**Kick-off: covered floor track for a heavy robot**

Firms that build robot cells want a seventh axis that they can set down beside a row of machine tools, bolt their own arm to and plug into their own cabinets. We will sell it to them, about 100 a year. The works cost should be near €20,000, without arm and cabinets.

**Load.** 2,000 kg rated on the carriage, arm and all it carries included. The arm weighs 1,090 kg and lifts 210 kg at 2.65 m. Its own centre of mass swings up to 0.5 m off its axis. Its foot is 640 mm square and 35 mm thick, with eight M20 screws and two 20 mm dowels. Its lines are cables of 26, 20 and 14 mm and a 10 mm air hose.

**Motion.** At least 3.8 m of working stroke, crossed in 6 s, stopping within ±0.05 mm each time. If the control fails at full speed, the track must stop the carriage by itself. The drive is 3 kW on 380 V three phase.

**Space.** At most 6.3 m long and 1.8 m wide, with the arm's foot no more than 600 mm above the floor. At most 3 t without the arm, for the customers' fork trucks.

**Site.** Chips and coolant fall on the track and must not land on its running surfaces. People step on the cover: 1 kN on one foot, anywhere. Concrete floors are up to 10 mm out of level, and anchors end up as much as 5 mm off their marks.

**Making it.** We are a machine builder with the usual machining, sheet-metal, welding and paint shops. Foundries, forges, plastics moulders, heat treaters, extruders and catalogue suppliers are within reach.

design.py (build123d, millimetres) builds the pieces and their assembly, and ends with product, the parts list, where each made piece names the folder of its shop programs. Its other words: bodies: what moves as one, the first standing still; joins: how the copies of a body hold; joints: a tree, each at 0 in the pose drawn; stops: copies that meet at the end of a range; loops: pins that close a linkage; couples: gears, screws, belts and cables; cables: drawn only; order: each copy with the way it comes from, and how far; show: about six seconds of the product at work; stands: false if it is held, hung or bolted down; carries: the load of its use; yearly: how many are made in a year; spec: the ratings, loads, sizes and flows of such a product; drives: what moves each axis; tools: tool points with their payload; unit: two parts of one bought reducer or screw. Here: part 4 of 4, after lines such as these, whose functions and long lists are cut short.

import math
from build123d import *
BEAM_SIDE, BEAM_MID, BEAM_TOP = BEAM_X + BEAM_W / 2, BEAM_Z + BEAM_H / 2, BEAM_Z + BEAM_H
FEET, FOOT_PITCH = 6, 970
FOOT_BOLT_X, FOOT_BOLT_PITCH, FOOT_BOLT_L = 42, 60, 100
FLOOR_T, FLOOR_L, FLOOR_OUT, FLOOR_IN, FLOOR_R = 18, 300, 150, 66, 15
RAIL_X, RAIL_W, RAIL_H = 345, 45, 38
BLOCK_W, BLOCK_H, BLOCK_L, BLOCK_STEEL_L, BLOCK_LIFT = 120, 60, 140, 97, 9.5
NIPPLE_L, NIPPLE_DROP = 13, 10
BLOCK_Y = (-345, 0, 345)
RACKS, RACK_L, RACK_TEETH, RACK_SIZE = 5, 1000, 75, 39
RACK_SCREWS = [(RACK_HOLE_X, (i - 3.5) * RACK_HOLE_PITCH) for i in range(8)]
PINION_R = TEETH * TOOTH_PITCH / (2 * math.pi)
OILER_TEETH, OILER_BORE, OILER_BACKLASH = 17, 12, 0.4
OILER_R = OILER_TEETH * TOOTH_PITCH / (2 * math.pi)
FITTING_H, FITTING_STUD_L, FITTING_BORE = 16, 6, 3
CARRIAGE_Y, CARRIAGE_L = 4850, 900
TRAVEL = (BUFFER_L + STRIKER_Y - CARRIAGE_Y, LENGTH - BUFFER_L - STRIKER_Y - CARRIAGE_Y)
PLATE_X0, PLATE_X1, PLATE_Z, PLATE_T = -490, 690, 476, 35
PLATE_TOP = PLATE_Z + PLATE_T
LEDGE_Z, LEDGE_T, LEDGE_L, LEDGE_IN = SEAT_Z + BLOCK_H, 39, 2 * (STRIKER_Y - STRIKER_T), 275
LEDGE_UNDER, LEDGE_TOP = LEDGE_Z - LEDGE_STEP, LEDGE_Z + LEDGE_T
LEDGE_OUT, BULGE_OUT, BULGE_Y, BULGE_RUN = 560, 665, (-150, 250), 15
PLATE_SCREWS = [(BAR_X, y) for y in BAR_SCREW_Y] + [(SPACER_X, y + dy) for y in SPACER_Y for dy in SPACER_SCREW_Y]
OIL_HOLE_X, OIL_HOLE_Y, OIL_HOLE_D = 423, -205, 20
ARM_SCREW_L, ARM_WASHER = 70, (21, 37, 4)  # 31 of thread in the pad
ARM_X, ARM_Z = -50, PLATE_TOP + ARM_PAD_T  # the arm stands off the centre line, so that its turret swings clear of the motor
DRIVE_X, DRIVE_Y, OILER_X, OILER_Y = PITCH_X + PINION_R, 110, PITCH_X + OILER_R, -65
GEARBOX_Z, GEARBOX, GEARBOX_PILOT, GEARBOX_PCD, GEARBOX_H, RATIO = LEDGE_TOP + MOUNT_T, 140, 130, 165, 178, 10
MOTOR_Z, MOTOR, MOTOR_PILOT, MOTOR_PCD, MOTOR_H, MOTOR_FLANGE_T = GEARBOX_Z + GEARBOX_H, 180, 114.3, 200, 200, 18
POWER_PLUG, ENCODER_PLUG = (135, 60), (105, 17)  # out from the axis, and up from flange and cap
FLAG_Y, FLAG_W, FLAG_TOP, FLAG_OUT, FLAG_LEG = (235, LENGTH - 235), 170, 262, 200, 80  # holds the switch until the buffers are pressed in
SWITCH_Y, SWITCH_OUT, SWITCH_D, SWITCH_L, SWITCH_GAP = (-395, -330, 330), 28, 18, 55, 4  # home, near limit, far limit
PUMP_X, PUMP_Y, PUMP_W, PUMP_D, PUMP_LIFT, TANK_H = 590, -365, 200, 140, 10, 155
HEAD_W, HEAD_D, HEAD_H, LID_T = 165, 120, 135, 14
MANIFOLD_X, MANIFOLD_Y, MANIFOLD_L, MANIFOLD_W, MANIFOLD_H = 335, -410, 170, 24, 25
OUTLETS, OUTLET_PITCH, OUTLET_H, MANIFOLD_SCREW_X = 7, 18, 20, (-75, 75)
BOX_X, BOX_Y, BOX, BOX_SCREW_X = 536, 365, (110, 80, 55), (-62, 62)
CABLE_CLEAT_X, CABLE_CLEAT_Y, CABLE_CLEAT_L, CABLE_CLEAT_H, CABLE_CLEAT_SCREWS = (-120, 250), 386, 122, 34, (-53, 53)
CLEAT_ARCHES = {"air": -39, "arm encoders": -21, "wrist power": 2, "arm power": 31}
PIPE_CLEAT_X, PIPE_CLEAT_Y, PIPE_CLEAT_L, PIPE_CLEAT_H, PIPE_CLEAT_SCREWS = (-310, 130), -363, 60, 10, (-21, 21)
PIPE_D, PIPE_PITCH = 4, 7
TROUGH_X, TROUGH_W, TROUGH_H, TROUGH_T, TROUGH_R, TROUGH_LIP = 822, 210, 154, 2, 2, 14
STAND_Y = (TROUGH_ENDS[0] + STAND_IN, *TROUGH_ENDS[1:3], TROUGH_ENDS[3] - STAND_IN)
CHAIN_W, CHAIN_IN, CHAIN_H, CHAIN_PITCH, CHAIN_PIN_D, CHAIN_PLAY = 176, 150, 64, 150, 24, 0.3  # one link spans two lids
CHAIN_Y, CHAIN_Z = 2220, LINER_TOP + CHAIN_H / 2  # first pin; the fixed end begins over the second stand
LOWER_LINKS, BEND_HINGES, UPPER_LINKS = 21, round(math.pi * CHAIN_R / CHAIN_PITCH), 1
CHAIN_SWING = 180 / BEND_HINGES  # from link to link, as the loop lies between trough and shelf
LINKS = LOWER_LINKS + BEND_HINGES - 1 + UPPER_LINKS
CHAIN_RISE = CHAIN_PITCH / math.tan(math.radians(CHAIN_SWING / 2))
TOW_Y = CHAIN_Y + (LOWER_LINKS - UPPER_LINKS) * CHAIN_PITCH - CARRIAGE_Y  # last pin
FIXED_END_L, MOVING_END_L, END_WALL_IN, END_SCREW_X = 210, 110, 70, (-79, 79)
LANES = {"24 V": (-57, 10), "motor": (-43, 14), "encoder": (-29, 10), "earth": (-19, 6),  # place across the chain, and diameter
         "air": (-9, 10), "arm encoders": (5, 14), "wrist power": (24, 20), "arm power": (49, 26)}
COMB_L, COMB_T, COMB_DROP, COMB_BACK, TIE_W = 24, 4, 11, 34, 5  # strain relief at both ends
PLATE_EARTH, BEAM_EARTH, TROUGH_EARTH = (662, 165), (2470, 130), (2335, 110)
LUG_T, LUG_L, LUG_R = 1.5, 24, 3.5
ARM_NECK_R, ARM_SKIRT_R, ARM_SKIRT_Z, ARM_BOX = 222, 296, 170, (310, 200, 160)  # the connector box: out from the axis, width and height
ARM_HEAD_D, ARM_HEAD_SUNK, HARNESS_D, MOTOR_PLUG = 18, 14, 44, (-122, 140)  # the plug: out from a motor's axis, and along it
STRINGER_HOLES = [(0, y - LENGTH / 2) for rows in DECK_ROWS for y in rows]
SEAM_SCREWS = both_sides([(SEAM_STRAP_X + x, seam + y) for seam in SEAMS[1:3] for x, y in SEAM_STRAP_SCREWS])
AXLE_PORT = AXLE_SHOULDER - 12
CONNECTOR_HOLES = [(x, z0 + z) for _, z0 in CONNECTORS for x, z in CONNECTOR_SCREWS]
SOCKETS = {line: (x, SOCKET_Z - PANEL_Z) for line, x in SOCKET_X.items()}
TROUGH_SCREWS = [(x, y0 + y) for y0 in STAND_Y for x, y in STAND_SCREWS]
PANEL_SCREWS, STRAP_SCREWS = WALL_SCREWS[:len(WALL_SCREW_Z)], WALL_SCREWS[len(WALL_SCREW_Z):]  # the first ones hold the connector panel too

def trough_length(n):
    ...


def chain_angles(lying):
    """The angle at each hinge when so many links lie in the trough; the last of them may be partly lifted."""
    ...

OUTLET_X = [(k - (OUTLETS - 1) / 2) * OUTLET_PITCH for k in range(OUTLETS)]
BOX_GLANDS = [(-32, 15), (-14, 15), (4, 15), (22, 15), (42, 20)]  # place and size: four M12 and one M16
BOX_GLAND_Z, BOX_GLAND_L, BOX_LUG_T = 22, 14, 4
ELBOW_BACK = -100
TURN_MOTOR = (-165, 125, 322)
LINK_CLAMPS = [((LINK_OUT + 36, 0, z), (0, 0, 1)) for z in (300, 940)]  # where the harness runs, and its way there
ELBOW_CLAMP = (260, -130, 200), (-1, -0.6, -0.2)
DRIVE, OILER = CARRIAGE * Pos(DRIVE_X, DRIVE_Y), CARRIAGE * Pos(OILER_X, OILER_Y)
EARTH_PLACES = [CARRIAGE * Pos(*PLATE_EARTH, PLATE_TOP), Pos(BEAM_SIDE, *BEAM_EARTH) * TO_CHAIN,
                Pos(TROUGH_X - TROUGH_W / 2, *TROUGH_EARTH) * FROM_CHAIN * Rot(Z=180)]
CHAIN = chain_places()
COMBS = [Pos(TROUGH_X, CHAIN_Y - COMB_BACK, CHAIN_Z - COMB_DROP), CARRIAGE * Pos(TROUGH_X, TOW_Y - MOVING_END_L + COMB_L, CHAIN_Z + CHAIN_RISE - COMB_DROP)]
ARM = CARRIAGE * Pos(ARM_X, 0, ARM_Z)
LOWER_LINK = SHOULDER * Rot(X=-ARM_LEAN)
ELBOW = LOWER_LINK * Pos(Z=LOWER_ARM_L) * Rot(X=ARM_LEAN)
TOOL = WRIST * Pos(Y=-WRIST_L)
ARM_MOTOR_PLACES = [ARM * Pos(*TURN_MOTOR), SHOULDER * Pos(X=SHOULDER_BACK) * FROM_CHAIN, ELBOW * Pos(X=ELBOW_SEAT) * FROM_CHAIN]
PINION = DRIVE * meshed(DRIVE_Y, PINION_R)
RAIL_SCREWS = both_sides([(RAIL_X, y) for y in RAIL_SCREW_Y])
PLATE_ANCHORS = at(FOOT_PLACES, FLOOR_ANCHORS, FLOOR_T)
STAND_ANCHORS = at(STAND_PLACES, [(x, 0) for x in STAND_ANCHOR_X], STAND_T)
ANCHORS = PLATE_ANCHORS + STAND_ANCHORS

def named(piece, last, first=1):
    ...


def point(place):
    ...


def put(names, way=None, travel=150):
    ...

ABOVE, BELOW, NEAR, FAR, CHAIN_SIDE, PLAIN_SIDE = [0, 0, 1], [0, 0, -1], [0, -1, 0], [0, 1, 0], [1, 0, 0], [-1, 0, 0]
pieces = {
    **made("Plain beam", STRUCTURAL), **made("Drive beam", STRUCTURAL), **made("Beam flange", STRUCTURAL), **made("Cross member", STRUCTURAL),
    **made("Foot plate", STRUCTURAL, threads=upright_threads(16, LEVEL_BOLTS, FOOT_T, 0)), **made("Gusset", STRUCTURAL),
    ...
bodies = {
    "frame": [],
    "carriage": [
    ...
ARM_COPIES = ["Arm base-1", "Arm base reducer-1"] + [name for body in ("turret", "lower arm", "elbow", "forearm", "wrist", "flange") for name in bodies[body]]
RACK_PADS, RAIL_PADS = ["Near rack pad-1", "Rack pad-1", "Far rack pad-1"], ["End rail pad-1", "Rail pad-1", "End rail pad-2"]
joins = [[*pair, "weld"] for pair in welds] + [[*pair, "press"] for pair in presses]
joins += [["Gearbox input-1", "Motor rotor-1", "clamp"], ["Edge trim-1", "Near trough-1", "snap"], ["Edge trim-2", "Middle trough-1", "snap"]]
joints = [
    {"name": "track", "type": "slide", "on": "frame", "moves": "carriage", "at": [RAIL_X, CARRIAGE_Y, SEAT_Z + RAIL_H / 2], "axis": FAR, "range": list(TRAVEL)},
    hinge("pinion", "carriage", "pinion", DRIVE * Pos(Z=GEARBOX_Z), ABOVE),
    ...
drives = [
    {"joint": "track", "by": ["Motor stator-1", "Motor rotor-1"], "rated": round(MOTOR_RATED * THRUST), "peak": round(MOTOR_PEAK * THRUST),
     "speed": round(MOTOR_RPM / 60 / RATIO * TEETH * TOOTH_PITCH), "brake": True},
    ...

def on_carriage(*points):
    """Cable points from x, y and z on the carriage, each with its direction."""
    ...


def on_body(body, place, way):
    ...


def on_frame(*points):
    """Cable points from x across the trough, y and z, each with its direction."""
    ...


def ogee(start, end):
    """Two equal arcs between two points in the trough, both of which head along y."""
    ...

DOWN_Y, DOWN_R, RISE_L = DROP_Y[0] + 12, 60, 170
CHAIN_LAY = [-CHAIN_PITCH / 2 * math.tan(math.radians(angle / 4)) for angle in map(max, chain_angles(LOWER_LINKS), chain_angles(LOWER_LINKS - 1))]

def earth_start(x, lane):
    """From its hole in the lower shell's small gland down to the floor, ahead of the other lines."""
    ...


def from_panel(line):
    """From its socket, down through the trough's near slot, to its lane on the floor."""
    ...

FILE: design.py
def through_chain(line):
    """From the panel, along under the trough, up through its floor, and along the chain from tie to tie."""
    (lane, d), tie = LANES[line], CHAIN_Y - COMB_BACK - COMB_L
    points = from_panel(line) + ogee((lane, tie - RISE_L, d / 2), (lane, tie, CHAIN_Z - COMB_DROP + d / 2))
    points += [on_body("frame", COMBS[0] * Pos(lane, 0, d / 2), FAR)]
    points += [[f"link {k + 1}", point(place * Pos(lane, CHAIN_PITCH / 2, CHAIN_LAY[k])), list(place.y_axis.direction)] for k, place in enumerate(CHAIN[:-1])]
    return points + [on_body("carriage", COMBS[1] * Pos(lane, y, d / 2), NEAR) for y in (0, -COMB_L)]


def chain_cable(line, *beyond):
    return {"d": LANES[line][1], "finish": "black rubber", "through": through_chain(line) + on_carriage(*beyond)}


def to_arm(line):
    """Back under the shelf, through both cleats behind the arm's foot, and up into its connector box."""
    (lane, d), out, r = LANES[line], CLEAT_ARCHES[line], 85
    x, y, z = TROUGH_X + lane, TOW_Y - MOVING_END_L, CHAIN_Z + CHAIN_RISE - COMB_DROP + d / 2
    lying, behind, cleat, entry = PLATE_TOP + d / 2, CARRIAGE_L / 2 + 2 + out, CABLE_CLEAT_Y + out, ARM_Z + 125
    inlet = ARM_X - ARM_BOX[0] + 46 - out
    return chain_cable(
        line, (x, y - r, z - r, BELOW), (x, y, z - 2 * r, FAR), (x, behind - 110, z - 2 * r + 8, (0, 1, 0.2)), (x - 110, behind, lying, PLAIN_SIDE),
        (470, behind, lying, PLAIN_SIDE), (CABLE_CLEAT_X[1] + 20, cleat, lying, PLAIN_SIDE), (CABLE_CLEAT_X[0] - 20, cleat, lying, PLAIN_SIDE),
        (inlet + 45, cleat - 15, lying + 85, (-0.55, -0.35, 0.7)), (inlet, 230, entry, NEAR), (inlet, ARM_BOX[1] / 2, entry, NEAR))


def earth_wire(k, before):
    """Ends in the barrel of an earth lug."""
    lug = on_body("frame" if k else "carriage", EARTH_PLACES[k] * Pos(LUG_L, 0, LUG_R), PLAIN_SIDE)
    return {"d": LANES["earth"][1], "finish": "#9bb52c rubber", "through": [*before, lug]}


def along_floor(start, lane, *points):
    """A bonding wire that lies beside the other lines as far as its earth point."""
    return earth_start(start, lane) + on_frame(*[(x, y, LANES["earth"][1] / 2, way) for x, y, way in points])


def gland(k):
    return BOX_X + BOX_GLANDS[k][0], BOX_Y - BOX[1] / 2 - BOX_GLAND_L, PLATE_TOP + BOX_GLAND_Z


def switch_lead(k):
    """From the junction box, down through the top plate's window and along the ledge."""
    x, y, z = gland(k + 1)
    switch = LEDGE_OUT + SWITCH_OUT, SWITCH_Y[k], FLAG_TOP + SWITCH_GAP + SWITCH_L + 8
    level = 440 + 8 * k
    down = [(x, y, z, NEAR), (x, 262, z, NEAR), (x, 236, z - 28, BELOW), (x, 236, level + 24, BELOW)]
    if SWITCH_Y[k] > DRIVE_Y:
        along = [(x + 22, 262, level, (0.7, 0.7, 0))]
    else:
        along = [(x + 26, 236, level, CHAIN_SIDE), (610, 236, level, CHAIN_SIDE), (640, 200, level, NEAR), (640, switch[1] + 90, level, NEAR),
                 (switch[0], switch[1] + 30, level, NEAR)]
    return on_carriage(*down, *along, (switch[0], switch[1], level - 30, BELOW), (*switch, BELOW))


def oil_line(k):
    """Lines 0 to 2 feed the plain side's blocks, 3 to 5 the drive side's, 6 the oiling pinion."""
    x, top, side, n = MANIFOLD_X + OUTLET_X[k], PLATE_TOP + MANIFOLD_H + OUTLET_H, 1 if k > 2 else -1, k % 3
    lane, lying = PIPE_CLEAT_Y + PIPE_PITCH * (n - 1), PLATE_TOP + PIPE_D / 2
    hole = side * OIL_HOLE_X, OIL_HOLE_Y + 5 * (n - 1)
    points = [(x, MANIFOLD_Y, top, ABOVE)]
    if k == 6:
        return on_carriage(*points, (x + 14, MANIFOLD_Y + 30, top + 40, (0.5, 1, 0)), (465, -200, top, (0.2, 1, -0.3)), (OILER_X, -45, lying + 25, FAR),
                           (OILER_X, -14, PLATE_Z + 5, BELOW), (OILER_X, OILER_Y + 25, PLATE_Z - 22, NEAR), (OILER_X, OILER_Y, LEDGE_TOP + FITTING_H, BELOW))
    if side < 0:
        points += [(x - 25, lane - 15, top + 35, (-1, 1, 0)), (190, lane, lying, PLAIN_SIDE), (-370, lane, lying, PLAIN_SIDE)]
    else:
        points += [(x + 10, lane, top + 35, (0.4, 1, 0))]
    points += [(hole[0] + 6 * (n - 1), -280, lying + 18, FAR), (*hole, PLATE_TOP, BELOW), (*hole, LEDGE_Z + 2, BELOW)]
    way = -1 if BLOCK_Y[n] < OIL_HOLE_Y else 1
    nipple, z = BLOCK_Y[n] - way * (BLOCK_L / 2 + NIPPLE_L), LEDGE_Z - NIPPLE_DROP
    if n == 2:
        points += [(hole[0], hole[1] + 30, z - 6, FAR), (hole[0], nipple - 90, z, FAR)]
    points += [(side * (RAIL_X + 32), nipple - way * 36, z - 4 * (n < 2), (-side, 0.3 * way, 0)), (side * RAIL_X, nipple, z, (0, way, 0))]
    return on_carriage(*points)


def in_clamp(body, frame, centre, way):
    return [on_body(body, frame * Pos(Vector(centre) + Vector(way).normalized() * end), way) for end in (-20, 20)]


def motor_lead(k, body, middle, heading, end, into):
    """From the plug of one of the arm's large motors into the casting that carries it."""
    plug = on_body(body, ARM_MOTOR_PLACES[k] * Pos(MOTOR_PLUG[0], 0, MOTOR_PLUG[1]), PLAIN_SIDE)
    return {"d": 16, "finish": "black rubber", "through": [plug, on_body(body, middle, heading), on_body(body, end, into)]}


# Supply, all from the two control cabinets by way of the connector panel. The track's cabinet holds the isolator, a 16 A breaker and
# the braking resistor for its drive, and a 4 A fuse for the 24 V; the arm's holds a 40 A breaker and six drives that each limit their current:
#   380 V three phase, 7 A rated and 21 A peak, from the servo drive to the track motor: 30 A motor socket, cable 1 (4 x 2.5 mm2)
#   24 V, 1.1 A, from the drive's brake output to the motor's brake: a screened pair in cable 1
#   5 V, 0.3 A, from the drive's feedback input to the absolute encoder: signal socket, cable 2
#   24 V, 2 A, from the PLC's supply to the junction box: signal socket, cable 3; from there to the oil pump (a PLC output)
#     and to the home switch and both overtravel switches (the drive's inputs), each by a lead of its own
#   air at 6 bar to the arm: air coupling, hose 4
#   5 V, 2 A, from the arm's controller to its six encoders: signal socket, cable 5
#   380 V, at most 6 A rated and 15 A peak, to each of arm axes 4 to 6, and 24 V, 1 A, to each of the arm's six brakes:
#     upper base connector (16 A modules), cable 6 (10 x 1.5 mm2 and 12 x 0.75 mm2)
#   380 V to arm axes 1 to 3, 18, 29 and 17 A at rated torque and full speed, 46, 74 and 42 A for a moment at peak:
#     lower base connector (five 70 A modules of two contacts), cable 7 (10 x 6 mm2)
#   protective earth: a core of cables 1, 6 and 7, and a 6 mm2 wire each to carriage, bed and trough: cables 8, 9 and 10
#   The stop button is on the cabinet: its two channels brake all drives, take their torque off and drop the brakes.
cables = [
    chain_cable("motor", (DRIVE_X + POWER_PLUG[0], DRIVE_Y, MOTOR_Z + POWER_PLUG[1], PLAIN_SIDE)),
    chain_cable("encoder", (785, 150, 740, (-0.2, -0.3, 1)), (DRIVE_X + ENCODER_PLUG[0], DRIVE_Y, MOTOR_Z + MOTOR_H + ENCODER_PLUG[1], PLAIN_SIDE)),
    chain_cable("24 V", (700, 205, 605, (-1, 0, -0.7)), (610, 245, 545, (-1, 0.8, -0.4)), (*gland(4), FAR)),
    *[to_arm(line) for line in CLEAT_ARCHES],
    earth_wire(0, through_chain("earth") + on_carriage((785, 180, 590, (-0.5, -0.3, -0.8)))),
    earth_wire(1, along_floor(0, -70, (-70, BEAM_EARTH[0] - 25, FAR), *[(x, BEAM_EARTH[0], PLAIN_SIDE) for x in (-95, BEAM_SIDE + 70 - TROUGH_X)])),
    earth_wire(2, along_floor(-7, -80, (-80, TROUGH_EARTH[0] - 50, FAR)) + on_frame((-TROUGH_W / 2 - LUG_R, TROUGH_EARTH[0], 45, ABOVE))),
    *[{"d": 5, "finish": "black rubber", "through": switch_lead(k)} for k in range(3)],
    {"d": 6, "finish": "black rubber", "through": on_carriage(
        (*gland(0), NEAR), (420, 230, PLATE_TOP + 4, NEAR), (420, -60, PLATE_TOP + 4, NEAR), (470, -220, 620, (0.3, -0.3, 1)),
        (PUMP_X - HEAD_W / 2 - 30, PUMP_Y + 50, 760, (0.7, -0.7, 0)), (PUMP_X - HEAD_W / 2, PUMP_Y + 40, 760, CHAIN_SIDE))},
    {"d": 6, "finish": "copper", "through": on_carriage(
        (PUMP_X - HEAD_W / 2 - 14, PUMP_Y, PLATE_TOP + PUMP_LIFT + TANK_H + LID_T + 14, PLAIN_SIDE), (462, PUMP_Y - 20, 640, BELOW),
        (462, MANIFOLD_Y, 560, BELOW), (MANIFOLD_X + MANIFOLD_L / 2 + 10, MANIFOLD_Y, PLATE_TOP + MANIFOLD_H / 2, PLAIN_SIDE))},
    *[{"d": PIPE_D, "finish": "copper", "through": oil_line(k)} for k in range(OUTLETS)],
    {"d": HARNESS_D, "finish": "#6c6c6c rubber", "through": [  # the arm's own harness
        on_body("turret", ARM * Pos(290, -40, TURN_MOTOR[2]), ABOVE), on_body("turret", ARM * Pos(370, -150, 500), (0.2, -0.2, 1)),
        *[end for clamp in LINK_CLAMPS for end in in_clamp("lower arm", LOWER_LINK, *clamp)],
        on_body("elbow", ELBOW * Pos(450, 50, 90), (0, 0, 1)), *in_clamp("elbow", ELBOW, *ELBOW_CLAMP),
        on_body("elbow", ELBOW * Pos(130, -262, 50), (-1, -0.1, -0.7)), on_body("elbow", ELBOW * Pos(-30, -290, -10), (-1, 0, -0.15)),
        on_body("elbow", ELBOW * Pos(ELBOW_BACK - 22, -215, -20), (-0.2, 1, 0))]},
    motor_lead(0, "turret", ARM * Pos(-345, 85, 405), (0.1, -0.6, -0.8), ARM * Pos(-315, 45, TURN_MOTOR[2]), (0.3, -0.2, -1)),
    motor_lead(1, "turret", ARM * Pos(-232, -270, 420), (0.3, 0.5, -0.8), ARM * Pos(-161, -225, 360), (1, 0.3, -0.3)),
    motor_lead(2, "elbow", ELBOW * Pos(-125, -85, -190), NEAR, ELBOW * Pos(ELBOW_BACK - 22, -165, -110), ABOVE),
]


def from_the_sides(piece, each):
    """The rack's pad hangs over the feet, so their bolts are brought in from the side and then lowered."""
    return [{"put": named(piece, (k + 1) * each, k * each + 1), "path": [[0, 0, FOOT_BOLT_L], [side * FLOOR_OUT, 0, 0]]} for k, side in enumerate((1, -1))]


order = [
    # The floor plates are set out from a template of the feet, to within the float of the clamp holes
    put(named("Floor plate", 2 * FEET)),
    # Each stand's straps are welded on against a spacer of the trough's width
    *[step for k in range(1, len(STAND_Y) + 1) for step in (
        {"group": f"stand {k}", "steps": [put([f"Trough stand-{k}"]), put(named("Trough strap", 2 * k, 2 * k - 1), ABOVE)]}, put([f"@stand {k}"], ABOVE))],
    put(named("Anchor", len(ANCHORS)), ABOVE), put(named("Anchor washer", len(PLATE_ANCHORS)) + named("Stand washer", len(STAND_ANCHORS)), ABOVE), put(named("Anchor nut", len(ANCHORS)), ABOVE),
    {"group": "bed", "steps": [
        put(["Plain beam-1"]), put(named("Cross member", FEET), CHAIN_SIDE), put(["Drive beam-1"], CHAIN_SIDE),
        put(["Beam flange-1", "Beam flange-3"], NEAR), put(["Beam flange-2", "Beam flange-4"], FAR),
        put(named("Gusset", 4 * FEET), BELOW), put(named("Foot plate", 2 * FEET), BELOW), put(RAIL_PADS + RACK_PADS, ABOVE),
        put(named("Deck post", 2 * FEET), ABOVE), put(named("Stringer", 2), ABOVE),
        put(named("Stringer cap", 2), NEAR), put(named("Stringer cap", 4, 3), FAR),
        *from_the_sides("Levelling nut", 2 * FEET), *from_the_sides("Levelling bolt", 2 * FEET)]},
    put(["@bed"], ABOVE),
    *from_the_sides("Foot clamp washer", FEET), *from_the_sides("Foot clamp nut", FEET), *from_the_sides("Foot clamp bolt", FEET),
    put(named("Rail", 2), ABOVE), put(named("Short rail", 2), ABOVE),
    put(named("Rail screw", len(RAIL_SCREWS)), ABOVE), put(named("Rail cap", len(RAIL_SCREWS)), ABOVE),
    # Each rack is set to its neighbour with a companion rack and screwed down; only then is it reamed and dowelled
    *[step for k in range(RACKS) for step in (
        put([f"Rack-{k + 1}"], CHAIN_SIDE), put(named("Rack screw", (k + 1) * len(RACK_SCREWS), k * len(RACK_SCREWS) + 1), ABOVE))],
    put(named("Rack dowel", 2 * RACKS), ABOVE),
    put(["Rack cover-1"], ABOVE), put(named("Rack cover screw", 2 * RACKS), ABOVE),
    put(named("Limit flag", 2), CHAIN_SIDE), put(named("Flag screw", 4), CHAIN_SIDE),
    put(["Earth lug-2"], CHAIN_SIDE), put(["Earth screw-2"], CHAIN_SIDE),
    put(named("Guide block", 6), FAR, 1100),
    {"group": "plain side", "steps": [
        put(["Side bar-1"]), put(["Plain ledge-1"], CHAIN_SIDE), put(["Striker-1"], NEAR), put(["Striker-2"], FAR),
        put(named("Striker screw", 2), NEAR), put(named("Striker screw", 4, 3), FAR)]},
    put(["@plain side"], ABOVE),
    {"group": "drive side", "steps": [
        put(["Drive ledge-1"]), put(named("Spacer block", 3), ABOVE), put(["Striker-3"], NEAR), put(["Striker-4"], FAR),
        put(named("Striker screw", 6, 5), NEAR), put(named("Striker screw", 8, 7), FAR),
        put(["Oiler fitting-1"], ABOVE), put(["Oiler axle-1"], BELOW), put(["Oiling pinion-1"], BELOW), put(["Oiler washer-1"], BELOW), put(["Oiler clip-1"], PLAIN_SIDE),
        put(named("Switch bracket", 3), CHAIN_SIDE), put(named("Switch bracket screw", 6), CHAIN_SIDE),
        put(named("Switch nut", 3), ABOVE), put(named("Proximity switch", 3), ABOVE), put(named("Switch nut", 6, 4), BELOW)]},
    {"put": ["@drive side"], "path": [[12, 0, 0], [0, 0, 250]]},
    put(named("Block screw", 24), ABOVE),  # with each ledge's shoulder drawn against its blocks; the oil lines go onto their nipples now
    {"group": "drive", "steps": [
        put(["Gearbox case-1", "Gearbox output-1", "Gearbox input-1"]), put(["Drive plate-1"], BELOW), put(named("Gearbox screw", 4), BELOW),
        *[{"put": named("Gearbox nut", first + 1, first), "path": [[0, 0, 30], [side * 100, 0, 0]]} for first, side in ((1, -1), (3, 1))],
        put(["Pinion key-1"], list(PINION.x_axis.direction), 100), put(["Pinion-1"], BELOW), put(["Pinion retainer-1"], BELOW), put(["Pinion screw-1"], BELOW)]},
    {"put": ["@drive"], "path": [[12, 0, 0], [0, 0, 300]]},
    put(["Jack block-1"], ABOVE), put(named("Jack block screw", 2), ABOVE), put(["Jack nut-1"], CHAIN_SIDE), put(["Jack screw-1"], CHAIN_SIDE),
    put(named("Drive plate washer", 4), ABOVE), put(named("Drive plate screw", 4), ABOVE),
    put(["Pinion guard-1"], CHAIN_SIDE, 200), put(named("Guard screw", 4), BELOW, 120),
    *[step for n, (way, back) in enumerate(((NEAR, FAR), (FAR, NEAR))) for step in (
        {"group": f"end {n + 1}", "steps": [
            put([f"End plate-{n + 1}"]), put(named("Buffer", 2 * n + 2, 2 * n + 1), back),
            put(named("Buffer washer", 2 * n + 2, 2 * n + 1), way), put(named("Buffer nut", 2 * n + 2, 2 * n + 1), way)]},
        put([f"@end {n + 1}"], way), put(named("End washer", 4 * n + 4, 4 * n + 1), way),
        put(named("End screw", 4 * n + 4, 4 * n + 1) + named("Stringer screw", 2 * n + 2, 2 * n + 1), way))],
    put(["Near deck-1", "Middle deck-1", "Far deck-1"], ABOVE, 200), put(named("Deck screw", 2 * len(STRINGER_HOLES)), ABOVE),
    # The straps are brought in from the sides, with sealant on them, and drawn up under the seams
    *[{"put": named("Seam strap", 2 * k + 2, 2 * k + 1), "path": [[0, 0, -10], [side * 200, 0, 0]]} for k, side in enumerate((1, -1))],
    put(named("Seam screw", len(SEAM_SCREWS)), ABOVE),
    put(["Plate dowel-1", "Plate pin-1"], ABOVE),
    {"group": "top", "steps": [put(["Top plate-1"]), put(named("Arm pad", 4), ABOVE)]},
    put(["@top"], ABOVE, 400), put(named("Plate screw", len(PLATE_SCREWS)), ABOVE),
    {"group": "pump", "steps": [put(["Oil tank-1", "Pump head-1"]), put(["Pump bracket-1"], FAR), put(named("Pump screw", 2), FAR)]},
    put(["@pump"], ABOVE), put(["Oil distributor-1", "Junction box-1"], ABOVE),
    put(named("Pump bracket screw", 2) + named("Distributor screw", 2) + named("Box screw", 2), ABOVE, 300),
    put(["Motor stator-1", "Motor rotor-1", "Motor encoder-1"], ABOVE, 350), put(named("Motor screw", 4), ABOVE, 300),
    put(["Collar screw-1"], NEAR, 120),
    {"group": "cover", "steps": [put(["Drive cover-1"]), put(named("Cover nut", 3), BELOW, 250)]},
    put(["@cover"], CHAIN_SIDE), put(named("Cover screw", 3), ABOVE),
    put(["Earth lug-1"], ABOVE), put(["Earth screw-1"], ABOVE),
    {"group": "feed", "steps": [
        put(["Middle trough-1"]), {"put": ["Earth nut-1"], "path": [[30, 0, 0], [0, 0, 150]]},
        put(["Earth lug-3"], PLAIN_SIDE), put(["Earth screw-3"], PLAIN_SIDE),
        {"put": ["Middle liner-1"], "from": NEAR, "travel": trough_length(1) + 50}, put(["Edge trim-2"], ABOVE, 200),
        put(["Chain fixed end-1", "Cable tie plate-1"], ABOVE, 200), put(named("Fixed end screw", 4), BELOW)]},
    put(["@feed"], ABOVE, 250), put(["Near trough-1", "Far trough-1"], ABOVE, 250), put(["Near liner-1", "Far liner-1"], ABOVE, 200),
    put(["Edge trim-1"], ABOVE, 200), put(named("Trough screw", len(TROUGH_SCREWS)), ABOVE, 200),
    *[step for k, side in enumerate((-1, 1)) for step in (
        {"put": named("Strap screw", (k + 1) * len(STRAP_SCREWS), k * len(STRAP_SCREWS) + 1), "path": [[-30 * side, 0, 0], [0, 0, 150]]},
        put(named("Strap nut", (k + 1) * len(STRAP_SCREWS), k * len(STRAP_SCREWS) + 1), [side, 0, 0], 40))],
    {"group": "panel", "steps": [
        put(["Connector bracket-1"]),
        *[{"put": named("Connector bracket nut", first + 1, first), "path": [[-30 * side, 0, 0], [0, 100, 0]]} for first, side in ((1, -1), (3, 1))],
        put(["Motor socket-1", *named("Signal socket", 3), "Air coupling-1"], NEAR), put(named("Socket nut", len(SOCKETS)), FAR),
        put(named("Base connector", 2), NEAR), put(["Power shell-1", "Wrist shell-1"], FAR), put(named("Connector screw", len(CONNECTOR_HOLES)), NEAR)]},
    put(["@panel"], NEAR), put(named("Connector bracket screw", 2), PLAIN_SIDE), put(named("Connector bracket screw", 4, 3), CHAIN_SIDE),
    put(["Chain shelf-1"], ABOVE), put(named("Shelf screw", 4), ABOVE),
    put(["Chain moving end-1", "Cable tie plate-2", *named("Chain end pin", 2)], ABOVE), put(named("Moving end screw", 4), BELOW, 100),
    *[{"put": [link], "in_place": "opened"} for link in named("Chain link", LINKS)],
    put(named("Arm dowel", 2), ABOVE), put(ARM_COPIES, ABOVE, 500),
    *[{"put": named(piece, first + 3, first), "path": [[0, 0, lift], [0, side * 400, 0]]}
      for piece, lift in (("Arm washer", 10), ("Arm screw", ARM_SCREW_L + 5)) for first, side in ((1, 1), (5, -1))],
    put(named("Cable cleat", 2) + named("Pipe cleat", 2), ABOVE, 60), put(named("Cable cleat screw", 4) + named("Pipe cleat screw", 4), ABOVE, 60),
]


SHOW_SPEED, SHOW_STEPS = 1200, 6


def station(lifted):
    """Where the carriage is when so many links are lifted: the bend rolls over like a polygon, and the last link dips to the shelf."""
    whole, part = divmod(lifted, 1)
    across, lean = math.hypot(CHAIN_RISE, CHAIN_PITCH), math.radians(CHAIN_SWING * (part - 0.5))
    dip = across * math.cos(lean) - CHAIN_RISE
    return -2 * CHAIN_PITCH * whole - across * math.sin(lean) - math.sqrt(CHAIN_PITCH ** 2 - dip ** 2)

def glide(start, end, swing):
    """Runs the carriage between two stations, counted in links lifted from the trough, while the arm swings round by so much a link.

    The chain's last hinge is left free to follow the carriage.
    """
    count, drawn, steps = abs(end - start) * SHOW_STEPS, chain_angles(LOWER_LINKS), []
    stages = [start + (end - start) * k / count for k in range(count + 1)]
    for before, lifted in zip(stages, stages[1:]):
        chain = {f"chain {k + 1}": round(angle - drawn[k], 3) for k, angle in enumerate(chain_angles(LOWER_LINKS - lifted)[:-1])}
        move = {"track": round(station(lifted), 3), "arm 1": round(-swing * station(lifted) / (2 * CHAIN_PITCH), 3), **chain}
        steps.append({"move": move, "seconds": abs(station(lifted) - station(before)) / SHOW_SPEED, "steady": True})
    return steps


show = [
    *glide(0, 8, 10),
    {"move": {"arm 2": 70, "arm 3": -55, "arm 5": 60}, "seconds": 0.9},
    {"move": {"arm 4": 45, "arm 6": 90}, "seconds": 0.5},
    {"move": {"arm 2": 0, "arm 3": 0, "arm 4": 0, "arm 5": 0, "arm 6": 0}, "seconds": 0.9},
    *glide(8, 0, 10),
]

product = {
    "name": "Covered robot floor track, seventh axis",
    "yearly": 100,
    "pieces": pieces,
    "bodies": bodies,
    "joins": joins,
    "joints": joints,
    "stops": [{"joint": "track", "at": TRAVEL[0], "between": ["Striker-3", "Buffer-1"]},
              {"joint": "track", "at": TRAVEL[1], "between": ["Striker-4", "Buffer-4"]}],
    "loops": [{"between": [f"link {LINKS}", "carriage"], "at": point(CHAIN[-1]), "axis": CHAIN_SIDE}],
    # Both pinions run on all five racks; each couple names the one under it as drawn
    "couples": [{"follows": "pinion", "drive": "track", "ratio": math.degrees(1 / PINION_R), "between": ["Pinion-1", "Rack-5"]},
                {"follows": "oiler", "drive": "track", "ratio": math.degrees(1 / OILER_R), "between": ["Oiling pinion-1", "Rack-5"]},
                {"follows": "rotor", "drive": "pinion", "ratio": RATIO, "between": ["Gearbox input-1", "Gearbox output-1"], "unit": True}],
    "drives": drives,
    "tools": [{"on": "Top plate-1", "at": point(ARM), "payload_kg": 2000}, {"on": "Arm flange-1", "at": point(TOOL), "payload_kg": 210}],
    "cables": cables,
    "order": order,
    "show": show,
    "carries": [{"on": named("Arm pad", 4), "newtons": 20000}],
    "stands": True,
    "spec": {"grams": 3410000, "volts": 380, "watts": 3000,
             "flows": [{"of": "oil", "bar": 1, "bore": 2, "in": point(OILER * Pos(Z=LEDGE_TOP + FITTING_H - 1)),
                        "out": point(OILER * Pos(OILER_BORE / 2 - 1, 0, LEDGE_UNDER + AXLE_PORT))}]},
}
